We want our own ceiling-hung single-plane C-arm for angiography, about 120 a year. Hospitals buy from regional dealers, whose two or three fitters also install and service it. Their hoist takes 500 kg. Our rooms have a 2,850 mm ceiling with steel channels every 500 mm that take M12, 6.2 m of usable length in a 7.5 m room, and a limit of 1,350 kg. The patient's centre is 1,070 mm above the floor. Supply is 200 V three-phase, 3 kVA. The imaging chain is chosen: tube 46 kg, collimator 12 kg, 12 x 12 inch panel with grid 14 kg, plus 2 kg of drape and calibration plate on the panel. The tube's high-voltage cables and coolant hoses must run unbroken.

It must travel 2.6 m along the table and 1.4 m across, and swing through 200 degrees to work from the head or the side. The arm tilts 100 degrees each way and slides round its own arc by 50 and 80 degrees, with 800 mm clear between patient centre and arm. The detector moves 200 mm. 3D runs need 50 degrees a second. The beam has to pass within 1 mm of the patient's centre in every position. Whatever faces the patient must stop the machine on a touch, below 150 N. When power fails everything stays put, but one nurse can still push the stand away with 150 N. Nothing may touch the floor, and it all gets wiped with disinfectant. IEC 60601-2-43 applies.

Aim for €70,000 a stand without the imaging chain, and €150,000 for all tooling. We cut, fold, weld, turn, mill, coat and assemble in-house; the biggest mill takes a one-metre part. Foundries, forges, moulders, extruders, tube benders, spinners, gear cutters and board makers are all within reach.

---

**What hangs, and where it pulls**

The imaging chain weighs 72 kg, but the structure that swings it weighs far more. I estimate 540 kg below the swivel: column with its drive 256, holder 69, C with tube 178, detector slide 37. About 1,030 kg rolls along the ceiling. The hard cases are the arm tilted sideways, the 3D run, and a power cut in either position.

**Two travels over one patient**

A 700 mm swinging arm on a single carriage would also give 1.4 m across. It would shift the stand along the table as it swings, and load its pivot with 540 × 9.81 × 0.7 m = 3.7 kN m. I choose two rails, a bridge across them and a carriage in the bridge. That gives 2,875 mm along and 1,600 mm across.

To save a die, rails and bridge beams share one aluminium channel, 80 x 93 mm. A beam spans 1.8 m between its trucks. It carries half of the carriage's 830 kg, 4.1 kN. If all 540 kg hung at the patient's centre, off to one side, it would carry 4.1 + 5.3 × 0.65 / 0.8 = 8.4 kN; at mid-span that gives about 40 MPa and 3.3 mm of sag. Rollers of 52 mm run inside on hard steel strips, and the channel's roof, 2 mm above them, keeps them captive. Only the driven rail guides the bridge; the other lets it float, so small errors in rail spacing don't jam it. The rails are 5,500 mm long on eleven channels, of which the last 1.45 m beyond the foot-end stop carries no travel.

**A cranked column**

A straight column behind the arm would put the swivel 1,340 mm from the patient's centre. A 90 degree swing would then need 1,340 mm of correction on both travels, nearly all of the 1.4 m asked across. Leaning the column 39 degrees above a crank brings the swivel to 650 mm.

The column is a welded steel box, 250 x 175 mm, with sides of 12 and skins of 10. If the whole 284 kg C unit sat at the patient's centre, it would bend the column by 284 × 9.81 × 1.34 = 3.7 kN m. At the foot, where the two sides alone carry, that is 3.7e6 / (2 × 12 × 175² / 6) = 30 MPa. Stiffness matters more than strength here.

**The arc**

The C needs 150 degrees of travel plus 35 inside the holder, so it spans 185. It is a hollow aluminium extrusion, 250 x 120 mm, bent to a 900 mm inner radius. The same section in steel would weigh 2.9 times as much on every axis above it. After bending, the inner face and raceway seats are milled about one centre, by an outside shop, since the arc is 2 m across. Eight 35 mm rollers run on bonded steel raceways.

A rack would have to keep its pitch over 3.2 m of bent profile. Two T10 belts, 32 mm wide, lie in a groove on the back instead. Twelve clamped teeth hold 12 × 5.1 × 32 = 1,960 N per belt. The C's weight asks about 700 N, so either belt holds it alone at rest. A brake that drops in motion can pull 2 × 1,180 / 1.0 / 0.8 = 2,950 N; both belts together hold 3,920 N, but one alone is too weak. A broken belt must therefore stop the arc until it is replaced; how the stand notices one has still to be worked out.

**What each axis needs and has**

All motors run at up to 3,000 rpm; a fifth is taken off for losses.

- Along: 1,030 kg to 150 mm/s in 0.25 s needs 620 N; a 400 W motor at 80:1 gives 2,050 N. Eleven 50 mm belt teeth bear 2,800 N.
- Across: 830 kg to 100 mm/s in 0.25 s needs 330 N; 200 W at 120:1 gives 1,540 N.
- Swivel: 540 kg taken at 1.2 m radius, to 10 degrees a second in 0.5 s, needs 270 N m; 200 W at 1,750:1 gives 890 N m.
- Propeller (sideways tilt): the weight needs an estimated 721 N m; 1 kW at 300:1 gives 760, with twice that at peak. At 3,000 rpm it turns 60 degrees a second. The pinion loads its shaft with 1,520 / 0.15 m / cos 20° = 11 kN at peak, so the gearbox has tapered bearings for 14 kN.
- Orbit: the weight needs about 700 N m; 400 W at 1,180:1 gives 1,200.
- Lift: 39 kg needs 380 N; 100 W through a 5 mm screw gives 960 N.

The swivel turns on a four-point ring and the propeller on a crossed-roller ring, both bought with gear teeth.

**Holding on, and letting go**

Propeller, orbit and lift have brakes worth over three times the weight; the propeller's holds 7.8 × 300 = 2,340 N m. The lift's brake sits on the screw, so nothing hangs on its small belt. On the two level travels, tooth clutches part the belt pulleys from their gearboxes. One button opens them from a battery, and the stand rolls away while the brakes stay on.

**The detector end as a counterweight**

Tube and collimator outweigh the panel by 44 kg. Aluminium in the lift would save mass there and add imbalance, so its plates are laser-cut steel. Stroke is 250 mm on two profile rails. Shims and wide holes under tube and lift let both be moved onto the beam's line on a jig.

**Guards that feel a touch**

A fixed bumper with a pressure strip notices a push only where the strip lies. The collimator cap and detector bezel therefore each float on a frame, which four springs press onto four 45 degree cones. A push from any side lifts the frame off a cone and opens a switch within 0.3 mm. The springs start at 49 N and reach 94 N at the full 10 mm. Near the patient the controller allows 50 mm/s: 0.3 mm to trip, 3.5 mm in 70 ms and 0.5 mm of braking make 4.3 mm, inside the 5 mm of sideways give.

**Square axes from a one-metre mill**

The column is too tall for our mill. Its ring seats are therefore on two loose 25 mm plates, milled separately and screwed to the weldment over shim packs that set the axes square. The holder is sand cast, because its pocketed back would waste much plate, with milled plate cheeks.

**Covers for 120 stands**

Sixteen injection tools, several for covers over half a metre, would break the tooling budget. These covers are vacuum formed in 3 mm flame-retardant ABS, trimmed and painted, which asks for draft and rounded edges. Aluminium and acetal guards close the C's tracks where they enter the holder, and a roller blind closes the lift.

**Unbroken lines**

High-voltage cables and hoses pass a clamp above the ceiling uncut; the other leads end in two connectors. The bundle hangs in four sleeved loops, with an energy chain along the bridge. The last loop ends in a rigid elbow at the tube, which shortens the part that can sag.

**Putting it up**

Rails go up first. The bridge with its carriage runs in from the end, which takes 1 m of free room there. The column is raised to the carriage with the swivel ring already on it, and the C unit docks at the column's foot with the propeller ring on its holder. The propeller's gearbox follows from behind. The heaviest lift is bridge and carriage, an estimated 405 kg without cables, covers and swivel ring. Carriage covers split in halves and come off with the column in place.

**Check against the brief**

- Travels 2,875 and 1,600 mm (asked 2,600 and 1,400), swing 225 degrees (200), tilt 120 each way (100), arc 60 and 90 (50 and 80), detector 250 mm (200): met.
- 3D speed 60 degrees a second (50): met by gearing; the run itself is to be tested.
- Patient's centre 1,070 mm above the floor under a 2,850 mm ceiling: met.
- Opening 900 mm to the arm itself (800): met; the housings at its two ends reach further in.
- Mass an estimated 1,200 kg of 1,350, length 5.5 m of 6.2, channels at 500 mm: met.
- Supply: missed with all axes at full load. The motors' rated output totals 2.3 kW and the 24 V supply gives 0.4; losses and power factor take more than the 0.3 kVA left. The controller must cap what runs together, and several axes at full load are to be tested.
- Imaging chain and 2 kg on the panel: carried, but by the propeller with 721 of 760 N m, on an estimate. Unbroken lines: met.
- Hoist: met on the estimate, 405 kg of 500; weigh the first bridge, and try whether two or three fitters manage.
- Beam within 1 mm: missed without correction. From the side, with the arm tilted, 721 N m shifts 721 / 0.8 = 0.9 kN from one bridge beam to the other. At 0.4 mm per kN the carriage leans by 0.7 mm in 800, about 1.4 mm at the patient's centre. The lean moves the beam along the table, so the controller must shift the bridge back by as much, from a table yet to be measured on each stand. Column, rings and C bend too: their share in every position must be worked out before release, and what error is left is to be tested.
- Touch below 150 N: at cap and bezel 94 N of spring and 17 N of guard weight, to be tested in motion. Missed in 3D runs, where the cap moves 0.425 m × 1.05 rad/s × 70 ms = 31 mm before braking, so each path is first run at 50 mm/s. Missed on the other covers and on the C's bare inner face, which feel nothing. Cap, bezel, those covers and that face need capacitive sensors that stop the stand before it touches anyone, even from full 3D speed; where their electrodes and leads go has to be worked out, and whether they reach far enough is to be tested, as the bottom of the C moves 1.03 m × 1.05 rad/s × 70 ms = 76 mm before braking. The model lacks them yet, and no stand may treat a patient without them.
- Holding without power: met at rest, missed while the arm tilts. A brake that drops then, in a 3D run or a slower tilt, can load the propeller's pinion with up to 2,340 / 0.15 / cos 20° = 17 kN, less the rotor's share. Gear friction, taken as a fifth, makes that up to 17 / 0.8 = 21 kN, against bearings for 14. A bearing that breaks there could let the arm swing, so before any stand treats a patient its gearbox needs bearings for 21 kN. Which gearbox has them has to be worked out, and it may outgrow the column's foot. The teeth of pinion and ring need a sum for the same jolt. The model still has the bearings for 14 kN. Pushing away: about 120 N estimated, to be tested.
- Floor: the hood's tail clears by 1,070 − √(1,024² + 125²) = 38 mm. The last hose barely clears at the far corner of tilt and arc, on a guess; its hang there is to be calculated and tested, and the elbow lengthened if it touches.
- Wiping and IEC 60601-2-43: to be tested, once the safety factors of all that hangs are worked out.
- Cost: not costed, neither the €70,000 a stand nor the €150,000 of tooling; both need quotes before release. The shared extrusion, formed covers and loose milled plates serve it.

Weak spots that stay open: the propeller has only 5 percent over the estimated static weight before it draws on peak torque, so weigh the first C unit and add a counterweight if it is short; and the orbit has no limit switches, but needs one at each end. Two more I don't accept: the propeller gearbox's bearings are too weak for a brake that drops while the arm tilts, and only the two guards feel a touch. Elsewhere the stand relies on the controller's knowledge of table and patient.

design.py (build123d, millimetres) builds the pieces and their assembly, and ends with product, the parts list, where each made piece names the folder of its shop programs. Its other words: bodies: what moves as one, the first standing still; joins: how the copies of a body hold; joints: a tree, each at 0 in the pose drawn; stops: copies that meet at the end of a range; couples: gears, screws, belts and cables; springs: their two ends; cables: drawn only; order: each copy with the way it comes from, and how far; show: about six seconds of the product at work; stands: false if it is held, hung or bolted down; mounted: what a wall, door or bench holds; slings: cloth or cord fast to two bodies; yearly: how many are made in a year; spec: the ratings, loads, sizes and flows of such a product; drives: what moves each axis; tools: tool points with their payload. Part 1 of 6:

FILE: design.py
"""Ceiling-mounted single-plane angiography C-arm with a 12 x 12 inch flat detector.

Chain: rails, bridge (y), carriage (x), swivel (z), column, propeller, holder, orbit of the C, detector lift.
Rails, bridge and column are drawn in the room's frame, the holder about the isocentre, and all that
rides on the C about the isocentre with the beam upright.
"""

import functools
import math
from typing import NamedTuple

from build123d import *


X, Y, Z = Vector(1, 0, 0), Vector(0, 1, 0), Vector(0, 0, 1)
UP, DOWN = (Align.CENTER, Align.CENTER, Align.MIN), (Align.CENTER, Align.CENTER, Align.MAX)
SIDES = (-1, 1)  # near, far
CORNERS = [(-1, -1), (1, -1), (1, 1), (-1, 1)]

# ---------------------------------------------------------------- Threads and screws

# The screws and nuts of drives, rollers, rings and everything that hangs are set with medium-strength threadlocker.
PITCH = {3: 0.5, 4: 0.7, 5: 0.8, 6: 1, 8: 1.25, 10: 1.5, 12: 1, 16: 1.5, 25: 1.5}  # from M12 on, the fine threads of switches, studs and glands
CLEARANCE = {3: 3.4, 4: 4.5, 5: 5.5, 6: 6.6, 8: 9, 10: 11, 12: 13.5}  # ISO 273 medium
COUNTERBORE = {4: 8, 5: 10, 6: 11, 8: 15, 10: 18}
CAP_HEAD = {3: 5.5, 4: 7, 5: 8.5, 6: 10, 8: 13, 10: 16}
HEX_KEY = {3: 2.5, 4: 3, 5: 4, 6: 5, 8: 6, 10: 8, 12: 8}
CAP, BUTTON, SUNK, GRUB, HEX, DOMED, STUD, NUT = "ISO4762", "ISO7380", "ISO10642", "ISO4026", "ISO4017", "cover screw with a plastic dome", "stud", "nut"
PLAY = 0.05  # between a roller and its track, and inside bought units
WALL = 3  # of every vacuum-formed cover
LEAD_IN, PILOT_PLAY, RING_PLAY = 0.5, 0.02, 0.2  # of the pilots in their bores
DOWEL_D, DOWEL_L, DOWEL_IN, DOWEL_HOLE, DOWEL_SLIP = 8, 45, 15, 7.98, 8.03  # ISO 2338, how deep it stands in the C, its press fit there and its slip fit in a plate
SHIM_SIZE, SHIM_SLOT, SHIM_T = 20, 10.5, 1  # a pack under each screw that sets an axis or the beam: 0 to 2 thick, in leaves from 0.05
SETTING_HOLE, WASHER_D, WASHER_BORE, WASHER_T = 11, 21, 8.4, 4  # an M8 screw shifts 1.5 each way under its DIN 7349 washer


def sin(degrees):
    return math.sin(math.radians(degrees))


def cos(degrees):
    return math.cos(math.radians(degrees))


def tan(degrees):
    return math.tan(math.radians(degrees))


def seat(at, way, across=None):
    """A place on a face; its z points out of the work."""
    return Plane(origin=at, x_dir=across, z_dir=way).location


def raised(seats, by):
    return [s * Pos(0, 0, by) for s in seats]


def circle_of(count, diameter, z=0, start=0):
    return [Rot(0, 0, start + 360 * k / count) * Pos(diameter / 2, 0, z) for k in range(count)]


def square_of(half_x, half_y, z=0):
    return [Pos(a * half_x, b * half_y, z) for a, b in CORNERS]


class Screws(NamedTuple):
    """Like screws, or studs of bought parts: heads on the seats, the thread begins one grip below."""

    name: str
    kind: str
    m: int
    length: float
    grip: float
    seats: list
    fine: float = 0

    @property
    def pitch(self):
        return self.fine or PITCH[self.m]

    def at(self, *places, name=None):
        return self._replace(name=name or self.name, seats=[p * s for p in places for s in self.seats])

    @property
    def copies(self):
        return [f"{self.name}-{k + 1}" for k in range(len(self.seats))]


def set_screw(name, m, length, shaft, z):
    """Its tip bears on a shaft along z."""
    return Screws(name, GRUB, m, length, 0, [seat((0, shaft / 2 + length, z), Y)])


def shims(screws):
    """Their seats on the tapped face; the slots open toward x."""
    return raised(screws.seats, -screws.grip)


def cover_screws(name, pillars, height):
    """The screws that hold a formed cover on hexagon pillars of that height."""
    return Screws(name, BUTTON, 5, 10, WALL, raised(pillars.seats, height + WALL))


# ---------------------------------------------------------------- Axes, measured from the pose as drawn

FLOOR_GAP = 50  # under the C; heights count from the C's lowest point, and the room's floor lies this much lower
CEILING, ISO_Z, SWIVEL_X = 2850 - FLOOR_GAP, 1070 - FLOOR_GAP, -650
C_TILT = 58  # detector toward the column
LONG_RANGE, LATERAL_RANGE = (-1850, 1025), (-150, 1450)
SWIVEL_RANGE, PROPELLER_RANGE = (-90, 135), (-120, 120)
ORBIT_RANGE, LIFT_RANGE = (C_TILT - 60, C_TILT + 90), (-150, 100)
ISO = Pos(0, 0, ISO_Z)
ARC = ISO * Rot(0, -C_TILT, 0)

# ---------------------------------------------------------------- Bought drive parts, to catalogue sizes


class Motor(NamedTuple):
    watts: int
    frame: int
    length: int
    circle: int
    m: int
    pilot: int
    shaft: int
    reach: int
    brake: float
    grams: int


class Gearbox(NamedTuple):
    size: int
    depth: int
    holes: int
    m: int
    pilot: int
    shaft: int
    reach: int
    grams: int
    inlet: int  # from the flange to the motor's axis
    offset: int = 0  # of a hypoid stage


class Pinion(NamedTuple):
    teeth: int
    hub: int
    shaft: int

    @property
    def mesh(self):
        """Turns a gap to the ring's first tooth."""
        return Rot(0, 0, 180 / self.teeth)

    def set_screw(self, name):
        return set_screw(name, 6, 10, self.shaft, PINION_FACE + PINION_HUB / 2)


class Clamp(NamedTuple):
    """A toothed jaw and a plate, which hold a belt's end between them."""

    across: int
    along: int
    holes: tuple

    def screws(self, name, length):
        grip = JAW_ROOT + BELT_T + CLAMP_T
        return Screws(name, SUNK, 5, length, grip, [Pos(*hole, grip) for hole in self.holes])


class Ring(NamedTuple):
    teeth: int
    bore: int
    inner_circle: int
    split: int
    outer_circle: int


class Roller(NamedTuple):
    """A stud track roller. Where it has a throw, its collar is eccentric and a nut locks the setting."""

    name: str
    d: int
    width: int
    shoulder: float
    washer: float
    m: int
    pitch: float
    stud: float
    thread: int
    collar: tuple
    throw: float
    grams: int

    def studs(self, name, seats):
        return Screws(name, STUD, self.m, self.stud, 0, seats, self.pitch)


class Drive(NamedTuple):
    """A brake servomotor on a right-angle gearbox, whose output shaft points down from its place."""

    name: str
    motor: Motor
    box: Gearbox
    ratio: int
    place: Location
    back_mounted: bool = False
    clutch: int = 0  # its length, between gearbox and plate

    @property
    def bell(self):
        return self.motor.reach - 8

    @property
    def motor_seat(self):
        return seat((self.box.size / 2 + self.bell, self.box.offset, self.box.inlet), X, Z)

    @property
    def motor_screws(self):
        return flange_screws(f"{self.name} motor screw", self.motor).at(self.motor_seat)

    @property
    def set_screw(self):
        return set_screw(f"{self.name} set screw", 5, 8, self.motor.shaft, -17).at(self.motor_seat)

    @property
    def box_screws(self):
        """Through the front flange and the clutch, or from outside into the back."""
        face, grip = (self.box.depth, BOX_FLANGE + 2) if self.back_mounted else (0, BOX_FLANGE)
        return Screws(f"{self.name} gearbox screw", CAP, self.box.m, 25 + self.clutch, grip + self.clutch, square_of(self.box.holes, self.box.holes, face + grip))


def flange_screws(name, motor):
    return Screws(name, CAP, motor.m, 16 if motor.m < 8 else 20, MOTOR_FLANGE, circle_of(4, motor.circle, MOTOR_FLANGE, 45))


MOTOR_FLANGE, BOX_FLANGE = 8, 12
MOTOR_100, MOTOR_200 = Motor(100, 40, 115, 46, 4, 30, 8, 25, 0.32, 700), Motor(200, 60, 125, 70, 5, 50, 14, 30, 0.64, 1400)
MOTOR_400, MOTOR_1000 = Motor(400, 60, 140, 70, 5, 50, 14, 30, 1.3, 1900), Motor(1000, 100, 170, 115, 8, 95, 19, 55, 7.8, 4500)
ORBIT_MOTOR = MOTOR_400._replace(brake=2)  # the brakes of propeller, orbit and lift hold three times the weight's pull
PULLEY_REACH = 118  # a pulley's shaft ends in a flange bearing beyond it
BELT_BOX = Gearbox(84, 78, 31, 6, 56, 20, 35, 4300, 39)
ORBIT_BOX = BELT_BOX._replace(reach=PULLEY_REACH, grams=4500, offset=14)  # the motor passes the lower idler's axle
CLUTCH_L, CLUTCH_HUB, CLUTCH_PLUG = 55, 36, 12  # a tooth clutch frees each travel's pulley from its gearbox
CLUTCH_SET_SCREW, CLUTCH_SOCKET = set_screw("Clutch set screw", 5, 8, BELT_BOX.shaft, -18), seat((-BELT_BOX.size / 2, 0, -CLUTCH_L / 2), -X)
SWIVEL_BOX = Gearbox(110, 95, 43, 8, 70, 32, 69, 8800, 48)
PROPELLER_BOX = Gearbox(140, 200, 58, 10, 110, 40, 69, 22000, 150)  # tapered bearings for 14 kN across the shaft; the pinion gives 5 under the C's weight, 11 at the peak
KEY = {8: (3, 1.4), 10: (3, 1.4), 14: (5, 2.3), 19: (6, 2.8), 20: (6, 2.8), 32: (10, 3.3), 40: (12, 3.3)}  # DIN 6885: width, depth in the hub
KEY_SEAT, SHORT_KEY_SEAT = (-20, -72), (-7, -33)  # on a gearbox's shaft, and on one that ends in a clutch
BEARING_SIZE, BEARING_FLANGE, BEARING_BOSS, BEARING_H, BEARING_RING_D = (90, 55), 9, 17, 24, 28  # UFL004
BEARING_SCREWS = Screws("Flange bearing screw", CAP, 8, 20, BEARING_FLANGE, [Pos(s * 35.5, 0, BEARING_FLANGE) for s in SIDES])
BEARING_SET_SCREW = set_screw("Bearing set screw", 4, 4, BELT_BOX.shaft, (BEARING_BOSS + BEARING_H) / 2)

MODULE, BACKLASH, PINION_FACE, PINION_HUB = 3, 0.2, 32, 16
SWIVEL_PINION, PROPELLER_PINION = Pinion(20, 50, SWIVEL_BOX.shaft), Pinion(24, 60, PROPELLER_BOX.shaft)
RING_HEIGHT, RING_STEP, SPIGOT, RING_PLATE_T = 40, 12, 3, 25
RING_STACK = RING_HEIGHT + RING_STEP
RING_BACK = RING_STACK - SPIGOT + RING_PLATE_T  # the outer face of the plate that a ring is sunk into
SWIVEL_RING, PROPELLER_RING = Ring(140, 260, 292, 330, 374), Ring(100, 160, 184, 218, 262)
ENCODER_D, ENCODER_L, ENCODER_GAP, ENCODER_FLANGE, ENCODER_PLUG = 36, 30, 2, (58, 5), 24  # it goes in from outside, and comes out with the ring in place

# T10 belts, which may bend backward round 60; a tooth in mesh bears 5.1 N for each mm of width
BELT_PITCH, BELT_T, BELT_BACK = 10, 4.5, 2
BELT_W, PULLEY_TEETH, PULLEY_R, IDLER_R, IDLER_X = 50, 25, 38.9, 30, 72
IDLER_FLANGE, IDLER_THROW, PULLEY_SCREW = 2.5, 5, set_screw("Pulley set screw", 6, 12, BELT_BOX.shaft, 0)
BELT_LINE = PULLEY_R + 0.3  # from the pulley's axis to the belt's back
ORBIT_BELT_W, ORBIT_BELT_Y, ORBIT_TEETH, ORBIT_PULLEY_R, ORBIT_IDLER_ANGLE = 32, 20, 40, 62.7, 5.6  # two belts side by side; either holds the C alone
ORBIT_BELTS_W = 2 * ORBIT_BELT_Y + ORBIT_BELT_W
LOAD_ROLLER = Roller("KRE52", 52, 24, 0.8, 31.5, 20, 1.5, 41, 21, (24, 18), 1, 480)
ORBIT_ROLLER = Roller("KRE35", 35, 18, 0.8, 27.6, 16, 1.5, 32.5, 17, (20, 14), 1, 180)
GUIDE_ROLLER = Roller("KR26", 26, 12, 0.6, 17.5, 10, 1, 23, 12, (10, 11), 0, 60)
ORBIT_GUIDE = GUIDE_ROLLER._replace(name="KRE26", collar=(13, 10), throw=0.5, grams=65)
THIN_NUT, FLANGE_NUT, GUIDE_NUT = (30, 10), (24, 16, 34.5), (16, 8)  # of the three eccentric rollers: across flats, high, across the flange
SHANK_HOLE = 10.1, 11.5  # across and deep, for the plain part of a guide roller's stud
PILLAR_STUD, M8_PILLAR_STUD = 8, 12
LONG_SWITCH, SHORT_SWITCH, SWITCH_GAP = 60, 39, 1  # a flush M12 switch is sure of solid steel up to 1.6


def earth_stud(link, at, way):
    """Its seat is masked in coating."""
    return Screws(f"{link} earth stud", STUD, 5, 8, 0, [seat(at, way)])


# ---------------------------------------------------------------- Rails and bridge

TRACK_W, TRACK_H, TRACK_WEB, TRACK_FLOOR, TRACK_ROOF = 80, 93, 16, 18, 73  # one extrusion for rails and beams
RACE_W, RACE_T, RACE_AT, RACE_SUNK, RACE_PLAY = 25, 3, 53, 2, 0.4  # steel raceway in its groove
STRIP_W, BACK_STRIP_V = 15, 10  # steel strips for the guide rollers, on the roof's edge and on the back of the web
STRIP_PROUD = RACE_T - RACE_SUNK
ROLLER_V = TRACK_FLOOR - RACE_SUNK + RACE_T + PLAY + LOAD_ROLLER.d / 2
RAIL_L, RAIL_SPAN, RAIL_Y = 5500, 2000, 300
FIX_L, FIX_W, FIX_T, FIX_PITCH, FIX_COUNT, ANCHOR_SPAN = 200, 80, 12, 500, 11, 150  # to channel nuts in the ceiling, by which the rails are set parallel
HANG_GAP = 14  # under a track, to what hangs from it
RAIL_Z = CEILING - FIX_T - TRACK_H
BEAM_L, BEAM_SPAN, BEAM_X = 2700, 1000, -50
BEAM_Z = RAIL_Z - HANG_GAP - TRACK_H
BEAM_ENDS = (BEAM_X - BEAM_L / 2, BEAM_X + BEAM_L / 2)
TRUCK_T, TRUCK_H, TRUCK_U = 30, 90, 83  # trucks and their rollers inside the tracks
BRIDGE_TRUCK_L, CARRIAGE_TRUCK_L = 1000, 760
BRIDGE_ROLLERS_AT, CARRIAGE_ROLLERS_AT, ROLLER_PAIR = 355, 300, 70
STOP_T, STOP_H, STOP_V, BUFFER_D, BUFFER_L = 40, 45, 45.5, 30, 30  # end stops
TIE_T, TIE_H, BELT_ANCHOR_T = 30, 70, 10
TRAY_Y, TRAY_H, TRAY_T, TRAY_BEAD = (470, 860), 40, 5, 14  # as wide as the energy chain's bend needs
CLAMP_T, JAW_ROOT, JAW_RIB, JAW_T = 5, 2.5, 3.5, 5  # twelve teeth of each belt end are held, and no screw passes through a belt
BELT_CLAMP, ORBIT_CLAMP = Clamp(80, 120, tuple((s * 31.5, y) for s in SIDES for y in (-40, 0, 40))), Clamp(76, 60, ((0, -20), (0, 20)))
LONG_BELT_HALF, LATERAL_BELT_Y = 1800, 290
DRIVE_L, DRIVE_T, DRIVE_LOW, DRIVE_HIGH, DRIVE_TO_BELT = 220, 20, -48, 38, 48
IDLER_L, IDLER_SHOULDER_D, IDLER_SLEEVE_D, OUTER_PLATE = 62, 28, 22, (190, 64, 12)
IDLER_HEX, IDLER_END = (19, 14), 91  # the hexagon stands outside the outer plate: across flats and long
CIRCLIP_BORE, CIRCLIP_D, CIRCLIP_T, CIRCLIP_AT = 21, 28, 1.2, IDLER_L + OUTER_PLATE[2] + PLAY  # DIN 471
COLLAR_D, COLLAR_BORE, COLLAR_L, COLLAR_CIRCLE, SLEEVE_D = 112, 84, 25, 98, 120
COLLAR_LIP, COLLAR_GROOVE, BUNDLE_D, GRIP_L = 4, 5, 66, 16  # under the sleeve
OUTLET_AT, OUTLET_D, OUTLET_T = (-2000, 250), 300, 6  # where the bundle leaves the ceiling
CONNECTOR_PLATE, CONNECTOR_T, CONNECTOR_PILLAR, CONNECTOR_Y = 180, 8, 120, 64  # above the ceiling
CONNECTOR_SIZE, CONNECTOR_CUT, LINE_HOLE_D, LINE_CLAMP = (140, 43, 29), (112, 35), 72, (110, 76, 18)  # size 24B; the high-voltage plugs pass the hole
HV_D, HOSE_D, HV_AT, HOSE_AT = 16, 12, 14, 22
PANEL_HOSE_D, PANEL_HOSE_AT, PANEL_HOSE_ANGLE = 6, 30, 22.5

# A track runs along its own z; x goes from the back of the web to the open side, y up.
RAILS = [seat((s * RAIL_SPAN / 2, RAIL_Y, RAIL_Z), s * Y, -s * X) for s in SIDES]
BEAMS = [seat((BEAM_X, s * BEAM_SPAN / 2, BEAM_Z), -s * X, -s * Y) for s in SIDES]
BRIDGE_TRUCKS = [seat((s * RAIL_SPAN / 2, 0, RAIL_Z), s * Y, -s * X) for s in SIDES]
CARRIAGE_TRUCKS = [seat((SWIVEL_X, s * BEAM_SPAN / 2, BEAM_Z), -s * X, -s * Y) for s in SIDES]

FIX_PLATES = [seat((TRACK_W / 2, TRACK_H, (k - FIX_COUNT // 2) * FIX_PITCH), Y, X) for k in range(FIX_COUNT)]
RAIL_SCREWS = Screws("Rail screw", SUNK, 8, 30, FIX_T, [Pos(0, s * 22, FIX_T) for s in SIDES])
ANCHORS = Screws("Ceiling anchor", SUNK, 12, 40, FIX_T, [seat((s * ANCHOR_SPAN / 2, 0, 0), -Z) for s in SIDES])

STOP_SCREWS = Screws("Stop screw", CAP, 8, 35, TRACK_WEB, [seat((0, STOP_V + s * 11, 0), -X) for s in SIDES])
BUFFER_U = TRUCK_U + TRUCK_T / 2
RAIL_STOPS_Y = [end + s * (BRIDGE_TRUCK_L / 2 + BUFFER_L + STOP_T / 2) for s, end in zip(SIDES, LONG_RANGE)]
BEAM_STOPS_X = [SWIVEL_X + end + s * (CARRIAGE_TRUCK_L / 2 + BUFFER_L + STOP_T / 2) for s, end in zip(SIDES, LATERAL_RANGE)]
RAIL_STOPS = [rail * Pos(0, 0, s * (y - RAIL_Y)) for s, rail in zip(SIDES, RAILS) for y in RAIL_STOPS_Y]
BEAM_STOPS = [beam * Pos(0, 0, -s * (x - BEAM_X)) for s, beam in zip(SIDES, BEAMS) for x in BEAM_STOPS_X]
RAIL_BUFFERS = Screws("Rail buffer", STUD, 8, 15, 0, [p * seat((BUFFER_U, STOP_V, w * STOP_T / 2), w * Z) for p, w in zip(RAIL_STOPS, (-1, 1, 1, -1))])
BEAM_BUFFERS = Screws("Beam buffer", STUD, 8, 15, 0, [p * seat((BUFFER_U, STOP_V, w * STOP_T / 2), w * Z) for p, w in zip(BEAM_STOPS, (1, -1, -1, 1))])

# A solid steel cam inside the web comes under the truck's inductive switch 35 before a buffer, and covers its whole face to the end; the drive then only creeps
LIMIT_CAM, CAM_LEAD = (TRUCK_U + TRUCK_T - LONG_SWITCH - SWITCH_GAP - TRACK_WEB, 20, 50), 35
CAM_SCREWS = Screws("Cam screw", CAP, 6, 30, TRACK_WEB, [seat((0, ROLLER_V, s * 15), -X) for s in SIDES])
RAIL_CAMS = [RAILS[1] * Pos(0, 0, y + s * (LIMIT_CAM[2] / 2 - CAM_LEAD) - RAIL_Y) for s, y in zip(SIDES, LONG_RANGE)]
BEAM_CAMS = [BEAMS[0] * Pos(0, 0, SWIVEL_X + x + s * (LIMIT_CAM[2] / 2 - CAM_LEAD) - BEAM_X) for s, x in zip(SIDES, LATERAL_RANGE)]
TRUCK_SWITCH = Screws("Limit switch", STUD, 12, LONG_SWITCH, 0, [seat((TRUCK_U + TRUCK_T, ROLLER_V, 0), X)])


def load_rollers(name, at):
    return LOAD_ROLLER.studs(name, [seat((TRUCK_U, ROLLER_V, s * at + k * ROLLER_PAIR / 2), -X, Z) for s in SIDES for k in SIDES])


def roller_nuts(rollers, wall):
    """On the far face of a wall that thick; their seats point away from it."""
    return rollers._replace(name=f"{rollers.name} nut", kind=NUT, seats=[s * Rot(180, 0, 0) for s in raised(rollers.seats, -wall)])


def guide_rollers(name, at):
    """Set against their strips by shifting the truck on its bolts."""
    return GUIDE_ROLLER.studs(name, [seat((TRACK_W + STRIP_PROUD + PLAY + GUIDE_ROLLER.d / 2, TRUCK_H - HANG_GAP, s * at), Y) for s in SIDES])


def truck_bolts(name, stations):
    return Screws(name, CAP, 10, 110, TRUCK_H, [seat((TRUCK_U + TRUCK_T / 2, TRUCK_H - HANG_GAP, s * z), Y) for s in SIDES for z in stations])


BRIDGE_ROLLERS, CARRIAGE_ROLLERS = load_rollers("Bridge roller", BRIDGE_ROLLERS_AT), load_rollers("Carriage roller", CARRIAGE_ROLLERS_AT)
BRIDGE_GUIDES, CARRIAGE_GUIDES = guide_rollers("Bridge guide roller", BRIDGE_ROLLERS_AT), guide_rollers("Carriage guide roller", CARRIAGE_ROLLERS_AT)
BRIDGE_BOLTS, CARRIAGE_BOLTS = truck_bolts("Bridge bolt", (438, 470)), truck_bolts("Carriage bolt", (80, 210))

# Only the driven rail guides the bridge, between its truck's rollers and two outside it; on the other rail the bridge floats by 2 each way
ROLLER_BLOCK, ROLLER_BLOCK_EDGE = (80, 60, 25), 11
ROLLER_BLOCKS = [Pos(RAIL_SPAN / 2 + STRIP_PROUD + PLAY + GUIDE_ROLLER.d / 2, s * (BEAM_SPAN - TRACK_W) / 2, BEAM_Z + TRACK_H) for s in SIDES]
BACK_ROLLER = GUIDE_ROLLER.studs("Bridge back roller", [Pos(0, 0, ROLLER_BLOCK[2])])
ROLLER_BLOCK_SCREWS = Screws("Roller block screw", CAP, 10, 45, ROLLER_BLOCK[2], [Pos(x, 0, ROLLER_BLOCK[2]) for x in (28, 56)])

DECK_TOP, DECK_T = BEAM_Z - HANG_GAP, RING_PLATE_T  # the carriage inside its cover
DECK_Z = DECK_TOP - DECK_T
LATERAL_BELT_Z = DECK_TOP - DRIVE_LOW + BELT_LINE
TIE_Z, TRAY_Z = LATERAL_BELT_Z - BELT_ANCHOR_T - TIE_H, BEAM_Z - TRAY_T
TIES = [seat((end + s * TIE_T / 2, 0, 0), Z) for s, end in zip(SIDES, BEAM_ENDS)]
TIE_HOLES = [(s * (BEAM_SPAN / 2 - u), BEAM_Z + v) for s in SIDES for u, v in ((9, 9), (8, 50), (40, 9))]
TRAY_HOLES = [(TRAY_Y[1] - TRAY_BEAD / 2, TRAY_Z + v) for v in (TRAY_BEAD / 2, TRAY_H - TRAY_BEAD / 2)]
TIE_SCREWS = Screws("Tie screw", CAP, 8, 50, TIE_T, [seat((end + s * TIE_T, y, z), s * X) for s, end in zip(SIDES, BEAM_ENDS) for y, z in TIE_HOLES])
TRAY_SCREWS = Screws("Tray screw", CAP, 6, 45, TIE_T, [seat((end + s * TIE_T, y, z), s * X) for s, end in zip(SIDES, BEAM_ENDS) for y, z in TRAY_HOLES])
TRAY_FLOOR_SCREWS = Screws("Tray floor screw", SUNK, 6, 16, TRAY_T, [seat((BEAM_X + k * 420, TRAY_Y[0] + 15, TRAY_Z), -Z) for k in range(-3, 4)])
BRIDGE_EARTH = earth_stud("Bridge", (BEAM_ENDS[0], 760, TIE_Z + 50), X)

# An energy chain lies on its side in the tray, from a fixed end beside the beam to a carrier on the hose arm
CHAIN_R, CHAIN_Y, CHAIN_X, CHAIN_END, CHAIN_BORE, CHAIN_LIFT = 125, 550, (-265, -910), (50, 76, 82), 70, 2
CHAIN_Z, CARRIER_Y = BEAM_Z + (CHAIN_END[2] + CHAIN_LIFT) / 2, CHAIN_Y + 2 * CHAIN_R
CHAIN_ENDS = [Pos(CHAIN_X[0], CHAIN_Y, BEAM_Z), seat((CHAIN_X[1], CARRIER_Y, BEAM_Z + CHAIN_LIFT + CHAIN_END[2]), -Z, X)]
CARRIER_T, CARRIER_BEAM, CARRIER_POST = 20, 16, (TRAY_Y[1] + 10, TRAY_Y[1] + 90)


def chain_screws(name, length, grip):
    return Screws(name, SUNK, 6, length, grip, [seat((0, s * 28, -grip), -Z) for s in SIDES])


FIXED_END_SCREWS, MOVING_END_SCREWS = chain_screws("Chain anchor screw", 16, TRAY_T), chain_screws("Chain end screw", 25, CARRIER_BEAM)

# A belt end: z points away from what carries it, x across the belt. The jaw lies under the belt, but on the ties, where the teeth face up.
OVER_BELT, TIE_JAW = Pos(0, 0, JAW_ROOT + BELT_T), Pos(0, 0, BELT_T + JAW_ROOT)
CLAMP_SCREWS = BELT_CLAMP.screws("Clamp screw", 20)
BELT_ANCHOR_SCREWS = Screws("Belt anchor screw", SUNK, 8, 25, BELT_ANCHOR_T, [Pos(s * 14, 0, 0) for s in SIDES])
RAIL_CLAMP_SEATS = [seat((TRACK_W / 2, 0, s * LONG_BELT_HALF), -Y, X) for s in SIDES]
TIE_CLAMP_SEAT = seat((0, LATERAL_BELT_Y, LATERAL_BELT_Z), Z, Y)
RAIL_CLAMPS, TIE_CLAMPS = [RAILS[1] * c for c in RAIL_CLAMP_SEATS], [t * TIE_CLAMP_SEAT for t in TIES]

# A belt drive: x along the belt, y toward it, the clutch on z = 0 with the gearbox beyond it, and the pulley behind the plate
LONG_BELT_X, LONG_BELT_Z = RAIL_SPAN / 2 - TRACK_W / 2, RAIL_Z - JAW_ROOT - BELT_T
LONG_PLATE = seat((LONG_BELT_X - DRIVE_TO_BELT, BEAM_SPAN / 2 + DRIVE_L / 2, LONG_BELT_Z - BELT_LINE), -X, -Y)
LATERAL_PLATE = seat((SWIVEL_X + 170, LATERAL_BELT_Y - DRIVE_TO_BELT, DECK_TOP - DRIVE_LOW), -Y, X)  # its gearbox stands beside the swivel ring's bolts
LONG_DRIVE = Drive("Long", MOTOR_400, BELT_BOX, 80, LONG_PLATE * Pos(0, 0, CLUTCH_L) * Rot(0, 0, 180), clutch=CLUTCH_L)
LATERAL_DRIVE = Drive("Lateral", MOTOR_200, BELT_BOX, 120, LATERAL_PLATE * Pos(0, 0, CLUTCH_L), clutch=CLUTCH_L)
IDLER_Y = BELT_LINE - PLAY - IDLER_R
IDLERS = [seat((s * (IDLER_X + IDLER_THROW), IDLER_Y, -DRIVE_T), -Z, -s * X) for s in SIDES]  # turned on their bolts, they tension the belt
IDLER_BOLTS = Screws("Idler bolt", HEX, 10, 110, IDLER_END, raised(IDLERS, IDLER_END))
OUTER_BEARING = seat((0, 0, -DRIVE_T - IDLER_L - OUTER_PLATE[2]), -Z, X)
DRIVE_END_SCREWS = Screws("Long drive screw", CAP, 8, 30, TRACK_WEB, [seat((DRIVE_L / 2 + TRACK_WEB, y, -DRIVE_T / 2), X) for y in (-26, 2)])
DRIVE_FOOT_SCREWS = Screws("Lateral drive screw", CAP, 8, 40, DECK_T, [seat((s * 62, DRIVE_LOW - DECK_T, -DRIVE_T / 2), -Y) for s in SIDES])

# A hose collar's z points along the hose, away from the wall that it is screwed to.
OUTLET = seat((*OUTLET_AT, CEILING - OUTLET_T), -Z, X)
OUTLET_ANCHORS = Screws("Outlet anchor", SUNK, 6, 30, OUTLET_T, circle_of(4, OUTLET_D - 40))

# A boom under the end tie takes the ceiling's hose, so that the whole loop hangs outside the column's way
BOOM_T, BOOM_W = 20, 140
BOOM_PORT = seat((-1780, 660, TIE_Z - BOOM_T), -Z, X)
BOOM_SCREWS = Screws("Boom screw", CAP, 8, 35, BOOM_T, [seat((TIES[0].position.X, BOOM_PORT.position.Y + k * 50, TIE_Z - BOOM_T), -Z) for k in (-1, 0, 1)])

# The high-voltage cables and the coolant hoses pass the connector plate unbroken, in a clamp; all other leads end in its two connectors
PLATE_TOP = Pos(*OUTLET_AT, CEILING + CONNECTOR_PILLAR + CONNECTOR_T)
CONNECTOR_PILLARS = Screws("Connector pillar", STUD, 8, M8_PILLAR_STUD, 0, [s * Rot(180, 0, 0) for s in square_of(78, 24, -CONNECTOR_T)])
CONNECTOR_PILLAR_SCREWS = Screws("Connector pillar screw", SUNK, 8, 20, OUTLET_T, raised(CONNECTOR_PILLARS.seats, CONNECTOR_PILLAR + OUTLET_T))
CONNECTORS = [Pos(0, s * CONNECTOR_Y, 0) for s in SIDES]
CONNECTOR_SCREWS = Screws("Connector screw", CAP, 4, 12, 4, square_of(65, 16, 4))
LINE_CLAMP_SCREWS = Screws("Line clamp screw", CAP, 6, 25, LINE_CLAMP[2], [Pos(s * 46, 0, LINE_CLAMP[2]) for s in SIDES])


def collar_screws(name, port, wall, kind=CAP):
    length = 5 * round((wall + 8) / 5) if wall > 8 else 12
    return Screws(name, kind, 4, length, wall, [port * s * Rot(180, 0, 0) for s in circle_of(4, COLLAR_CIRCLE, -wall, 45)])


OUTLET_SCREWS = collar_screws("Outlet collar screw", OUTLET, OUTLET_T)
BOOM_COLLAR_SCREWS = collar_screws("Boom collar screw", BOOM_PORT, BOOM_T)

# ---------------------------------------------------------------- Carriage and swivel

DECK_HALF_X, DECK_HALF_Y = 385, BEAM_SPAN / 2 - TRUCK_U
ARM_X, ARM_Y, ARM_T, ARM_HEAD = (-900, -725), 280, 20, 70  # carries the hose out under beam and tray
ARM_Z = DECK_Z - ARM_T
ARM_PORT = seat((-1170, 915, ARM_Z), -Z, X)  # the hose hangs 100 outside the circle that the column's back sweeps
ARM_COLLAR_SCREWS = collar_screws("Arm collar screw", ARM_PORT, ARM_T)
ARM_SCREWS = Screws("Arm screw", CAP, 10, 40, ARM_T, [seat((x, y, ARM_Z), -Z) for x in (ARM_X[0] + 20, ARM_X[1] - 20) for y in (ARM_Y + 20, ARM_Y + 90)])
CARRIER_SCREWS = Screws("Chain carrier screw", CAP, 8, 40, ARM_T, [seat((CHAIN_X[1], sum(CARRIER_POST) / 2 + s * 25, ARM_Z), -Z) for s in SIDES])
DECK_NOTCH, CABLE_HOLE_D = (-795, 335, 60), 50  # x, inner end, width: the carriage's leads lie on the arm, and come up here
PAN_HALF, PAN_Z, PAN_RIM, PAN_BEVEL, PAN_HOLE = (400, 430), 2481, 2580, (45, 28), 444
PAN_NOTCH_X, PAN_NOTCH_Z, PAN_PILLAR = (ARM_X[0] - 3, ARM_X[1] + 3), 2518, 65
PAN_PILLARS = Screws("Carriage pillar", STUD, 5, PILLAR_STUD, 0, [seat((SWIVEL_X + a * 320, s * y, DECK_Z), -Z) for s in SIDES for a in SIDES for y in (40, 345)])
PAN_SCREWS = cover_screws("Carriage cover screw", PAN_PILLARS, PAN_PILLAR)

SWIVEL = Pos(SWIVEL_X, 0, DECK_TOP - RING_BACK)  # ring, drive and encoder
SWIVEL_DRIVE = Drive("Swivel", MOTOR_200, SWIVEL_BOX, 250, seat((SWIVEL_X + MODULE * (SWIVEL_RING.teeth + SWIVEL_PINION.teeth) / 2, 0, DECK_TOP), Z, -Y))
SWIVEL_OUTER_BOLTS = Screws("Swivel flange bolt", CAP, 10, 45, 28, circle_of(16, SWIVEL_RING.outer_circle, 28, 11.25))
SWIVEL_INNER_BOLTS = Screws("Swivel ring bolt", CAP, 10, 40, DECK_T - SPIGOT, circle_of(16, SWIVEL_RING.inner_circle, RING_BACK, 11.25))
DECK_FIXTURE = [Pos(SWIVEL_X, 0, 0) * s for s in square_of(230, 210, DECK_TOP)]
ENCODER = Pos(0, 0, RING_BACK)
ENCODER_SCREWS = Screws("Encoder screw", CAP, 4, 12, ENCODER_FLANGE[1], circle_of(2, 48, ENCODER_FLANGE[1]))
MAGNET = Screws("Encoder magnet", STUD, 10, 12, 0, [Pos(0, 0, SPIGOT)])

# A slewing ring's cam is the solid head of a hexagon screw. It comes under a switch 6 degrees before each end of the range, and covers its whole face there
RING_CAM, RING_CAM_LEAD = Screws("Cam", STUD, 16, 19, 0, [Pos(58, 0, SPIGOT)]), 6
RING_CAM_H, RING_CAM_HEAD, RING_CAM_NUT = RING_BACK - SPIGOT - SHORT_SWITCH - SWITCH_GAP, (24, 10), 8


def ring_switches(axis, travel):
    return Screws(f"{axis} switch", STUD, 12, SHORT_SWITCH, 0, [Rot(0, 0, end + s * RING_CAM_LEAD) * RING_CAM.seats[0] * Pos(0, 0, RING_BACK - SPIGOT) for s, end in zip(SIDES, travel)])


SWIVEL_SWITCHES = ring_switches("Swivel", SWIVEL_RANGE)

# Inside the ring, a buffered pin on the head flange meets one of two under the deck 3 degrees past the range
SWIVEL_PIN_R, SWIVEL_PIN_LEAD = 108, 19
FLANGE_PIN = Screws("Flange stop pin", STUD, 16, 20, 0, [Pos(-SWIVEL_PIN_R, 0, SPIGOT)])
DECK_PINS = Screws("Deck stop pin", STUD, 16, 20, 0, [Rot(0, 0, end + s * SWIVEL_PIN_LEAD) * seat((-SWIVEL_PIN_R, 0, RING_STACK), -Z, X) for s, end in zip(SIDES, SWIVEL_RANGE)])
CARRIAGE_EARTH = earth_stud("Carriage", (-930, 230, DECK_TOP), Z)

BOARD_L, BOARD_W, BOARD_R, BOARD_T, BOARD_HOLES, BOARD_PILLAR = 100, 70, 3, 1.6, (45, 30), 10
BOARD_PILLARS = Screws("Board pillar", STUD, 3, 6, 0, square_of(*BOARD_HOLES, -BOARD_PILLAR))
BOARD_SCREWS = Screws("Board screw", CAP, 3, 6, BOARD_T, square_of(*BOARD_HOLES, BOARD_T))
BOARD_INLET, BOARD_SOCKETS = (0, 24), [(x, -24) for x in (-27, -9, 9, 27)]
DECK_BOARD = Pos(-900, -150, DECK_TOP + BOARD_PILLAR)

# ---------------------------------------------------------------- Column

LEAN = 39  # of the crank, from the upright
SLANT, INWARD = Vector(sin(LEAN), 0, cos(LEAN)), Vector(cos(LEAN), 0, -sin(LEAN))
COLUMN_HALF, COLUMN_SIDE_T, COLUMN_SKIN_T, COLUMN_BEND_R = 125, 12, 10, 12  # a welded box
COLUMN_FRONT, COLUMN_BACK, FRONT_KNEE, BACK_KNEE, COLUMN_LOW = -1250, -1425, 1820, 1854, 750
COLUMN_INSIDE = COLUMN_HALF - COLUMN_SIDE_T

# Head flange and foot plate are machined loose. They are screwed to the welded head plate and foot frame over shims, which set the propeller's axis square to the swivel's
FLANGE_D, FLANGE_T, FLANGE_PILOT, HEAD_PLATE_T = 432, RING_PLATE_T - SPIGOT, SWIVEL_RING.split - RING_PLAY, 20
HEAD_SCREWS = Screws("Head screw", CAP, 10, 30, 15, circle_of(12, 290, 15 - FLANGE_T - SHIM_T, 15))
FIXTURE_D, FLANGE_FIXTURE = 9, circle_of(4, 200, SPIGOT, 45)  # holes by which plates are held for milling and hung for coating
COLUMN_TOP = SWIVEL.position.Z - FLANGE_T - SHIM_T - HEAD_PLATE_T
HEAD_LOW, HEAD_NOSE = 2350, (-560, -490)  # the side plates inside the hub
RIB_HALF, RIB_T, RIB_R, RIB_KNEE, RIB_L = 105, 4, 5, 1694, 790
RIB_DEPTH = (FRONT_KNEE - RIB_KNEE) * sin(LEAN)
RIB = seat((COLUMN_FRONT, 0, RIB_KNEE), -INWARD, SLANT)
BACK_LOW, BACK_HOLE_Z = 1320, 1740
HUB_R, HUB_LOW_R, HUB_Z, HUB_KNEE, HUB_DRAFT = 220, 172, 2288, 2345, 1.5  # the wall has draft
HUB_TOP, HUB_SCREW_Z = PAN_Z - 2, COLUMN_TOP + HEAD_PLATE_T / 2
HUB_GAP = 2  # round the column
HUB_SCREWS = Screws("Hub screw", BUTTON, 5, 12, HUB_R - FLANGE_D / 2, [Pos(SWIVEL_X, 0, HUB_SCREW_Z) * Rot(0, 0, a) * seat((HUB_R - 0.1, 0, 0), X) for a in (-100, -20, 20, 100)])
BUTTON_AT = Screws("Release button", STUD, 16, 30, 0, [seat((-1290, -COLUMN_HALF, 1662), -Y)])

DUCT_T, DUCT_R, DUCT_HALF, DUCT_LAP = 2, 3, COLUMN_HALF + 2, 16
DUCT_BACK, DUCT_KNEE, DUCT_TOP, DUCT_LOW = -1545, 2068, 2435, 1640
UPPER_DUCT, LOWER_DUCT = seat((DUCT_BACK, 0, DUCT_KNEE), INWARD, SLANT), seat((DUCT_BACK, 0, DUCT_KNEE), X, -Z)
VENT_Z, VENT_PITCH, VENT_L, VENT_SLOTS, VENT_SLOT, VENT_STEP = 2118, 63, 190, 4, 6, 12
NEAR_PORT, FAR_PORT = seat((-1483, -DUCT_HALF, 1710), -Y, X), seat((-1130, DUCT_HALF, 2360), Y, X)
NEAR_COLLAR_SCREWS, FAR_COLLAR_SCREWS = collar_screws("Lower collar screw", NEAR_PORT, DUCT_T), collar_screws("Upper collar screw", FAR_PORT, DUCT_T)


def front_x(z):
    return COLUMN_FRONT + max(z - FRONT_KNEE, 0) * tan(LEAN)


def back_x(z):
    return COLUMN_BACK + max(z - BACK_KNEE, 0) * tan(LEAN)


def duct_screws(name, heights):
    return Screws(name, BUTTON, 4, 8, DUCT_T, [seat((back_x(z) + 9, s * DUCT_HALF, z), s * Y) for s in SIDES for z in heights])


LOWER_DUCT_SCREWS, UPPER_DUCT_SCREWS = duct_screws("Lower duct screw", (1652, 1820)), duct_screws("Upper duct screw", (1910, 2400))

HOLDER_BACK = -1193
PROPELLER = seat((HOLDER_BACK, 0, ISO_Z), -X, -Z)
FOOT_PLATE_T, FOOT_PLATE_Z, FOOT_PLATE_GAP = RING_PLATE_T, (755, 1278), 2  # plate, frame, ring and drive inside the foot
FOOT_FACE = HOLDER_BACK - RING_STACK + SPIGOT
FOOT_FIXTURE = [seat((FOOT_FACE, s * 90, z), X) for s in SIDES for z in (820, 1200)]
FOOT_FRAME_T, FOOT_FRAME_SLOT, FOOT_FRAME_R = 20, 75, 103  # it leaves the gearbox and the ring's bolts free
FOOT_FRAME_X = FOOT_FACE - FOOT_PLATE_T - SHIM_T - FOOT_FRAME_T
FOOT_FRAME_SCREWS = Screws("Foot frame screw", CAP, 10, 40, FOOT_FRAME_T + SHIM_T, [seat((FOOT_FRAME_X, s * 94, z), -X, s * Y) for s in SIDES for z in (785, 915, 1125, 1245)])
PROPELLER_DRIVE = Drive("Propeller", MOTOR_1000, PROPELLER_BOX, 72, seat((FOOT_FACE - FOOT_PLATE_T, 0, ISO_Z - MODULE * (PROPELLER_RING.teeth + PROPELLER_PINION.teeth) / 2), -X, Z))
COLUMN_EARTH = earth_stud("Column", (FOOT_FRAME_X, 20, 1200), -X)
PROPELLER_INNER_BOLTS = Screws("Propeller ring bolt", CAP, 10, 35, 16, circle_of(12, PROPELLER_RING.inner_circle, RING_STACK + 16, 15))
PROPELLER_OUTER_BOLTS = Screws("Holder bolt", CAP, 10, 45, 28, [Rot(0, 0, end + a) * Pos(PROPELLER_RING.outer_circle / 2, 0, 28) for end in (0, 180) for a in range(-50, 51, 20)])
PROPELLER_SWITCHES = ring_switches("Propeller", PROPELLER_RANGE)

# Two buffered pins on the holder meet two on the foot plate 3 degrees past the range; angles count from the top
STOP_PIN_R, STOP_PIN_D, STOP_PIN_L, HOLDER_PIN_ANGLE, FOOT_PIN_ANGLE = 190, 30, 35, 17, 149
HOLDER_PINS = Screws("Holder stop pin", STUD, 16, 20, 0, [Rot(0, 0, s * HOLDER_PIN_ANGLE) * Pos(-STOP_PIN_R, 0, 0) for s in SIDES])
FOOT_PINS = Screws("Foot stop pin", STUD, 16, 20, 0, [Rot(0, 0, s * FOOT_PIN_ANGLE) * seat((-STOP_PIN_R, 0, RING_STACK - SPIGOT), -Z, X) for s in SIDES])
FOOT_FRONT, FOOT_BACK, FOOT_CROWN, FOOT_Z, FOOT_PILLAR = -1226, -1462, -1515, (688, 1342), 20
FOOT_HALF = COLUMN_HALF + FOOT_PILLAR + WALL
DRUM_R, DRUM_FRONT, DRUM_BACK, DRUM_CONE, SEAM = 230, -1199, -1300, 35, 0.5
FOOT_PILLARS = Screws("Foot pillar", STUD, 5, PILLAR_STUD, 0, [seat((-1395, s * COLUMN_HALF, z), s * Y) for s in SIDES for z in (ISO_Z - 250, ISO_Z, ISO_Z + 250)])
FOOT_SCREWS = cover_screws("Foot cover screw", FOOT_PILLARS, FOOT_PILLAR)

# ---------------------------------------------------------------- The C

C_IN, C_OUT, C_HALF = 900, 1020, 125
C_TOP_END, C_TUBE_END = 76, -109  # from the propeller axis
C_LIP, C_WEB_Y, C_WEB_T, C_SKIN = 13, 100, 8, 12
GROOVE_HALF, GROOVE_R, BAND_HALF, BAND_DEPTH = 44, 998, 55, 2
C_BOSS_Y, C_BOSS_T = 80, 20  # the inner wall is thicker where the cradle and the lift are bolted on
C_RACE_W, FLANK_T = C_HALF - C_WEB_Y, 1
GLUE_LINE = 0.1
GROOVE_WALL = GROOVE_HALF + RACE_T + GLUE_LINE  # behind the raceways of the guide rollers
C_RACES = (C_IN + C_LIP + RACE_T / 2, C_OUT - C_LIP - RACE_T / 2)
C_CABLE_HOLES, C_CABLE_HOLE_D = (-62, 61), 50
C_SEAM_Y, C_SEAM = 112, 1  # a fine groove along each edge of the inner face
MARK_ANGLE, MARK_D, MARK_DEPTH, MARK_TIP = -5, 6.5, 0.2, 0.5  # spots on the C and on the holder, which meet when the beam is upright
C_STOCK = 1  # on the inner face and the seats of the raceways, which are milled after bending, and on the arcs of the plates that lie on it


def on_arc(r, angle, y=0):
    """A point in the plane of the C; the angle rises from the propeller axis toward the detector."""
    return Vector(-r * cos(angle), y, r * sin(angle))


def arc_xz(r, angle):
    return -r * cos(angle), r * sin(angle)


def along_arc(angle):
    return Vector(sin(angle), 0, cos(angle))


def radial_bolts(name, angles):
    grip = C_IN - CRADLE_R
    return Screws(name, CAP, 8, 45, grip, [seat(on_arc(C_IN - grip, a, s * C_BOSS_Y), on_arc(-1, a)) for s in SIDES for a in angles])


def radial_dowels(angle):
    """One to a plate, which its milled arc and its bolts hold square."""
    return [seat(on_arc(C_IN + DOWEL_IN, angle, s * C_BOSS_Y), on_arc(-1, angle)) for s in SIDES]


def end_screws(name, kind, angle, way, grip):
    holes = [(r, s * y) for r, y in ((C_IN + 11, C_BOSS_Y), (C_OUT - 7, 72)) for s in SIDES]
    return Screws(name, kind, 6, 25, grip, [seat(on_arc(r, angle, y) + along_arc(angle) * (way * grip), along_arc(angle) * way) for r, y in holes])


C_END_X, END_PLATE_T, END_PLATE_IN = -205, 12, 868
WEDGE_SCREWS, END_PLATE_SCREWS = end_screws("Wedge screw", CAP, C_TOP_END, 1, 7), end_screws("End plate screw", SUNK, C_TUBE_END, -1, END_PLATE_T)
ORBIT_CLAMP_ANGLES, BELT_RAMP = (C_TOP_END - 2, C_TOP_END - 6, C_TUBE_END + 6, C_TUBE_END + 2), 3.2  # two jaws at each end, to which the belts rise over this angle
ORBIT_CLAMPS = [seat(on_arc(GROOVE_R, a), on_arc(1, a), Y) for a in ORBIT_CLAMP_ANGLES]
ORBIT_JAW_SCREWS = ORBIT_CLAMP.screws("Orbit clamp screw", 25)
ORBIT_CLAMP_SCREWS = ORBIT_JAW_SCREWS.at(*ORBIT_CLAMPS)
C_MARKS = [seat(on_arc(C_IN, MARK_ANGLE, s * (C_SEAM_Y + MARK_D)), on_arc(-1, MARK_ANGLE)) for s in SIDES]
C_EARTH = earth_stud("C", on_arc(C_IN + BAND_DEPTH, -57, -30), on_arc(-1, -57))  # under the hood

# ---------------------------------------------------------------- Holder

CHEEK_Y, CHEEK_T = 127, 25
BODY_Z, BODY_BACK_T, BODY_WALL, BODY_DRAFT, BODY_BOSS_R = (-322, 220), 24, 20, 1.5, 17  # the casting between the cheeks

BODY_CLEAR, BODY_STOCK = C_OUT + 3, 2.5  # the stock makes up for the draft of the back
BODY_PILOT, GUIDE_ANGLES, GUIDE_SEAT_D = PROPELLER_RING.split - RING_PLAY, (11, -17), 28
BODY_BOLTS_AT = [(-1176, 203), (-1176, 0), (-1176, -170), (-1176, -305), (-1030, 200), (-1006, -302)]
CHEEK_BOLTS = Screws("Cheek bolt", CAP, 10, 35, 14, [seat((x, s * (CHEEK_Y + 14), z), s * Y) for s in SIDES for x, z in BODY_BOLTS_AT])

# Rollers and belt drive of the orbit
ORBIT_TRACKS = [race - s * (RACE_T / 2 + PLAY + ORBIT_ROLLER.d / 2) for s, race in zip(SIDES, C_RACES)]
ROLLER_ANGLES, NUT_SEAT, NUT_SEAT_D = (13, -16), 16.5, 38
ORBIT_ROLLERS = ORBIT_ROLLER.studs("Orbit roller", [seat(on_arc(r, a, s * CHEEK_Y), -s * Y, along_arc(a)) for s in SIDES for r in ORBIT_TRACKS for a in ROLLER_ANGLES])
ORBIT_NUTS = roller_nuts(ORBIT_ROLLERS, NUT_SEAT)

# With the C in place, each guide roller is turned up to its raceway, by 0.5 either way, and locked by its nut in a pocket under the groove guard
GUIDE_R, GUIDE_WALL, NUT_POCKET, NUT_POCKET_AT = BODY_CLEAR + 1.5, 12, (144, 100, 48), 36.5  # the pocket is a slot, long, wide and deep, whose middle lies outside the arm
ORBIT_GUIDES = ORBIT_GUIDE.studs("Orbit guide roller", [seat(on_arc(GUIDE_R, a, s * (GROOVE_HALF - PLAY - ORBIT_GUIDE.d / 2)), on_arc(-1, a), along_arc(a)) for a in GUIDE_ANGLES for s in SIDES])
ORBIT_GUIDE_NUTS = roller_nuts(ORBIT_GUIDES, GUIDE_WALL)
NUT_POCKETS = [seat(on_arc(GUIDE_R + GUIDE_WALL, a) + along_arc(a) * math.copysign(NUT_POCKET_AT, a), on_arc(1, a), Y) for a in GUIDE_ANGLES]
TRACK_GUARD, GUARD_ANGLES = (84, 14, 22), [a + math.copysign(2.1, a) for a in ROLLER_ANGLES]  # radial, thick, deep
TRACK_GUARDS = [seat(on_arc((C_IN + C_OUT) / 2, a, s * CHEEK_Y), -s * Y, on_arc(1, a)) for s in SIDES for a in GUARD_ANGLES]
TRACK_PAD = (80, 20, 6)
TRACK_PADS = [seat(on_arc((C_IN + C_OUT) / 2, a, s * (CHEEK_Y - TRACK_GUARD[2] / 2)) + along_arc(a) * math.copysign(TRACK_GUARD[1] / 2, a), along_arc(a) * a, on_arc(1, a)) for s in SIDES for a in GUARD_ANGLES]
GROOVE_GUARD, GROOVE_TONGUE, GROOVE_GUARD_R = (112, 152, 3), (15, 84), GROOVE_R + BELT_T + 9  # long, wide, thick; the belt's clamps pass under its tongue, a finger doesn't
GROOVE_GUARDS = [seat((-math.sqrt(GROOVE_GUARD_R**2 - z**2), 0, z), s * Z, -X) for s, z in zip(SIDES, BODY_Z)]
GROOVE_SCREWS = Screws("Groove guard screw", BUTTON, 5, 12, GROOVE_GUARD[2], [Pos(x, 0, GROOVE_GUARD[2]) for x in (88, 104)])
GUARD_SCREWS = Screws("Track guard screw", CAP, 6, 30, 18, [Pos(s * 15, 0, -18) * Rot(180, 0, 0) for s in SIDES])
ORBIT_PULLEY_X = -(GROOVE_R + BELT_T + 0.5 + ORBIT_PULLEY_R)
ORBIT_DRIVE = Drive("Orbit", ORBIT_MOTOR, ORBIT_BOX, 75, ISO * seat((ORBIT_PULLEY_X, CHEEK_Y - ORBIT_BOX.depth, 0), Y, -Z), True)
ORBIT_IDLERS = [on_arc(GROOVE_R + BELT_T + PLAY + IDLER_R, s * ORBIT_IDLER_ANGLE) for s in SIDES]
AXLE_D, AXLE_THROW = 28, 6  # both idlers are eccentric: turned in their eyes and locked by their nuts, they tension the belts
AXLES = [seat(at + at.normalized() * AXLE_THROW, Y, -at) for at in ORBIT_IDLERS]
AXLE_ENDS = ORBIT_ROLLER.studs("Idler axle", [seat(axle.position + Y * (s * CHEEK_Y), -s * Y) for s in SIDES for axle in AXLES])
AXLE_NUTS = roller_nuts(AXLE_ENDS, NUT_SEAT)
ORBIT_BEARING_Y, BEARING_BLOCK = CHEEK_Y - ORBIT_BOX.depth - ORBIT_BOX.reach - 2, (60, 90)  # the pulley's outer bearing stands on the near cheek
ORBIT_BEARING = seat((ORBIT_PULLEY_X, ORBIT_BEARING_Y, 0), Y, Z)
BEARING_BLOCK_SCREWS = Screws("Bearing block screw", CAP, 10, 35, 14, [seat((ORBIT_PULLEY_X, -CHEEK_Y - 14, s * 30), -Y) for s in SIDES])
HOLDER_BOARD, HOLDER_EARTH = seat((-1105, CHEEK_Y - BOARD_PILLAR, 122), -Y, Z), earth_stud("Holder", (-1135, CHEEK_Y, -70), -Y)
CHEEK_WINDOW_X, CHEEK_WINDOW_Z = (-1156, -1064), ((-262, -55), (55, 178))  # belts, plugs and board are reached here

CROSS_AT, CROSS_D, CROSS_WALL, CROSS_L = (-1128, 312), 110, 5, 380
GRIP_LIP, SADDLE_PLAY = 2, 1
SADDLE_T, SADDLE_R, SADDLE_HOLES = 20, 67, [(-1030, 252), (-1024, 288)]
SADDLE_SCREWS = Screws("Saddle screw", CAP, 8, 30, 16, [seat((x, s * (CHEEK_Y + 16), z), s * Y) for s in SIDES for x, z in SADDLE_HOLES])
CROSS_SET_SCREWS = Screws("Saddle set screw", GRUB, 6, 10, 0, [seat((CROSS_AT[0], s * (CHEEK_Y - SADDLE_T / 2), CROSS_AT[1] + CROSS_D / 2 + 10), Z) for s in SIDES])
DROP_Y, DROP_D = -40, 40  # leads drop from the cross tube into the holder
BAND_Y, BAND_IN = 165, C_IN + 2
BAND_TOP, BAND_BACK, BAND_LOW = [(-865, 256), (-1052, 324)], -1074, [(-1035, -333), (-838, -333)]
SKIRT_Z, HOLDER_DRUM_FRONT = (-331, 229), -1090
HOLDER_SCREWS = Screws("Holder cover screw", BUTTON, 5, 12, WALL, [seat((x, s * (CHEEK_Y + CHEEK_T + WALL), z), s * Y) for s in SIDES for x, z in ((-1120, 200), (-1176, -240), (-1090, -300))])
HOLDER_MARK = seat(on_arc(BAND_IN + 16, MARK_ANGLE, BAND_Y), Y)

# ---------------------------------------------------------------- Tube end

FOCUS = 730  # from the isocentre
TUBE_Z, TUBE_R, TUBE_X, PORT_Z = -FOCUS - 25, 95, (-250, 190), -640  # tube, cradle and collimator under the hood
TUBE_BANDS, KEEL_Z, SOCKET_AT, SOCKET_X = (-170, 120), (-858, -826), (36, -690), (-270, -90)
CRADLE_Y, CRADLE_T, CRADLE_R, CRADLE_ENDS, CRADLE_TOP = 70, 20, 870, (-50.5, -108.5), -823
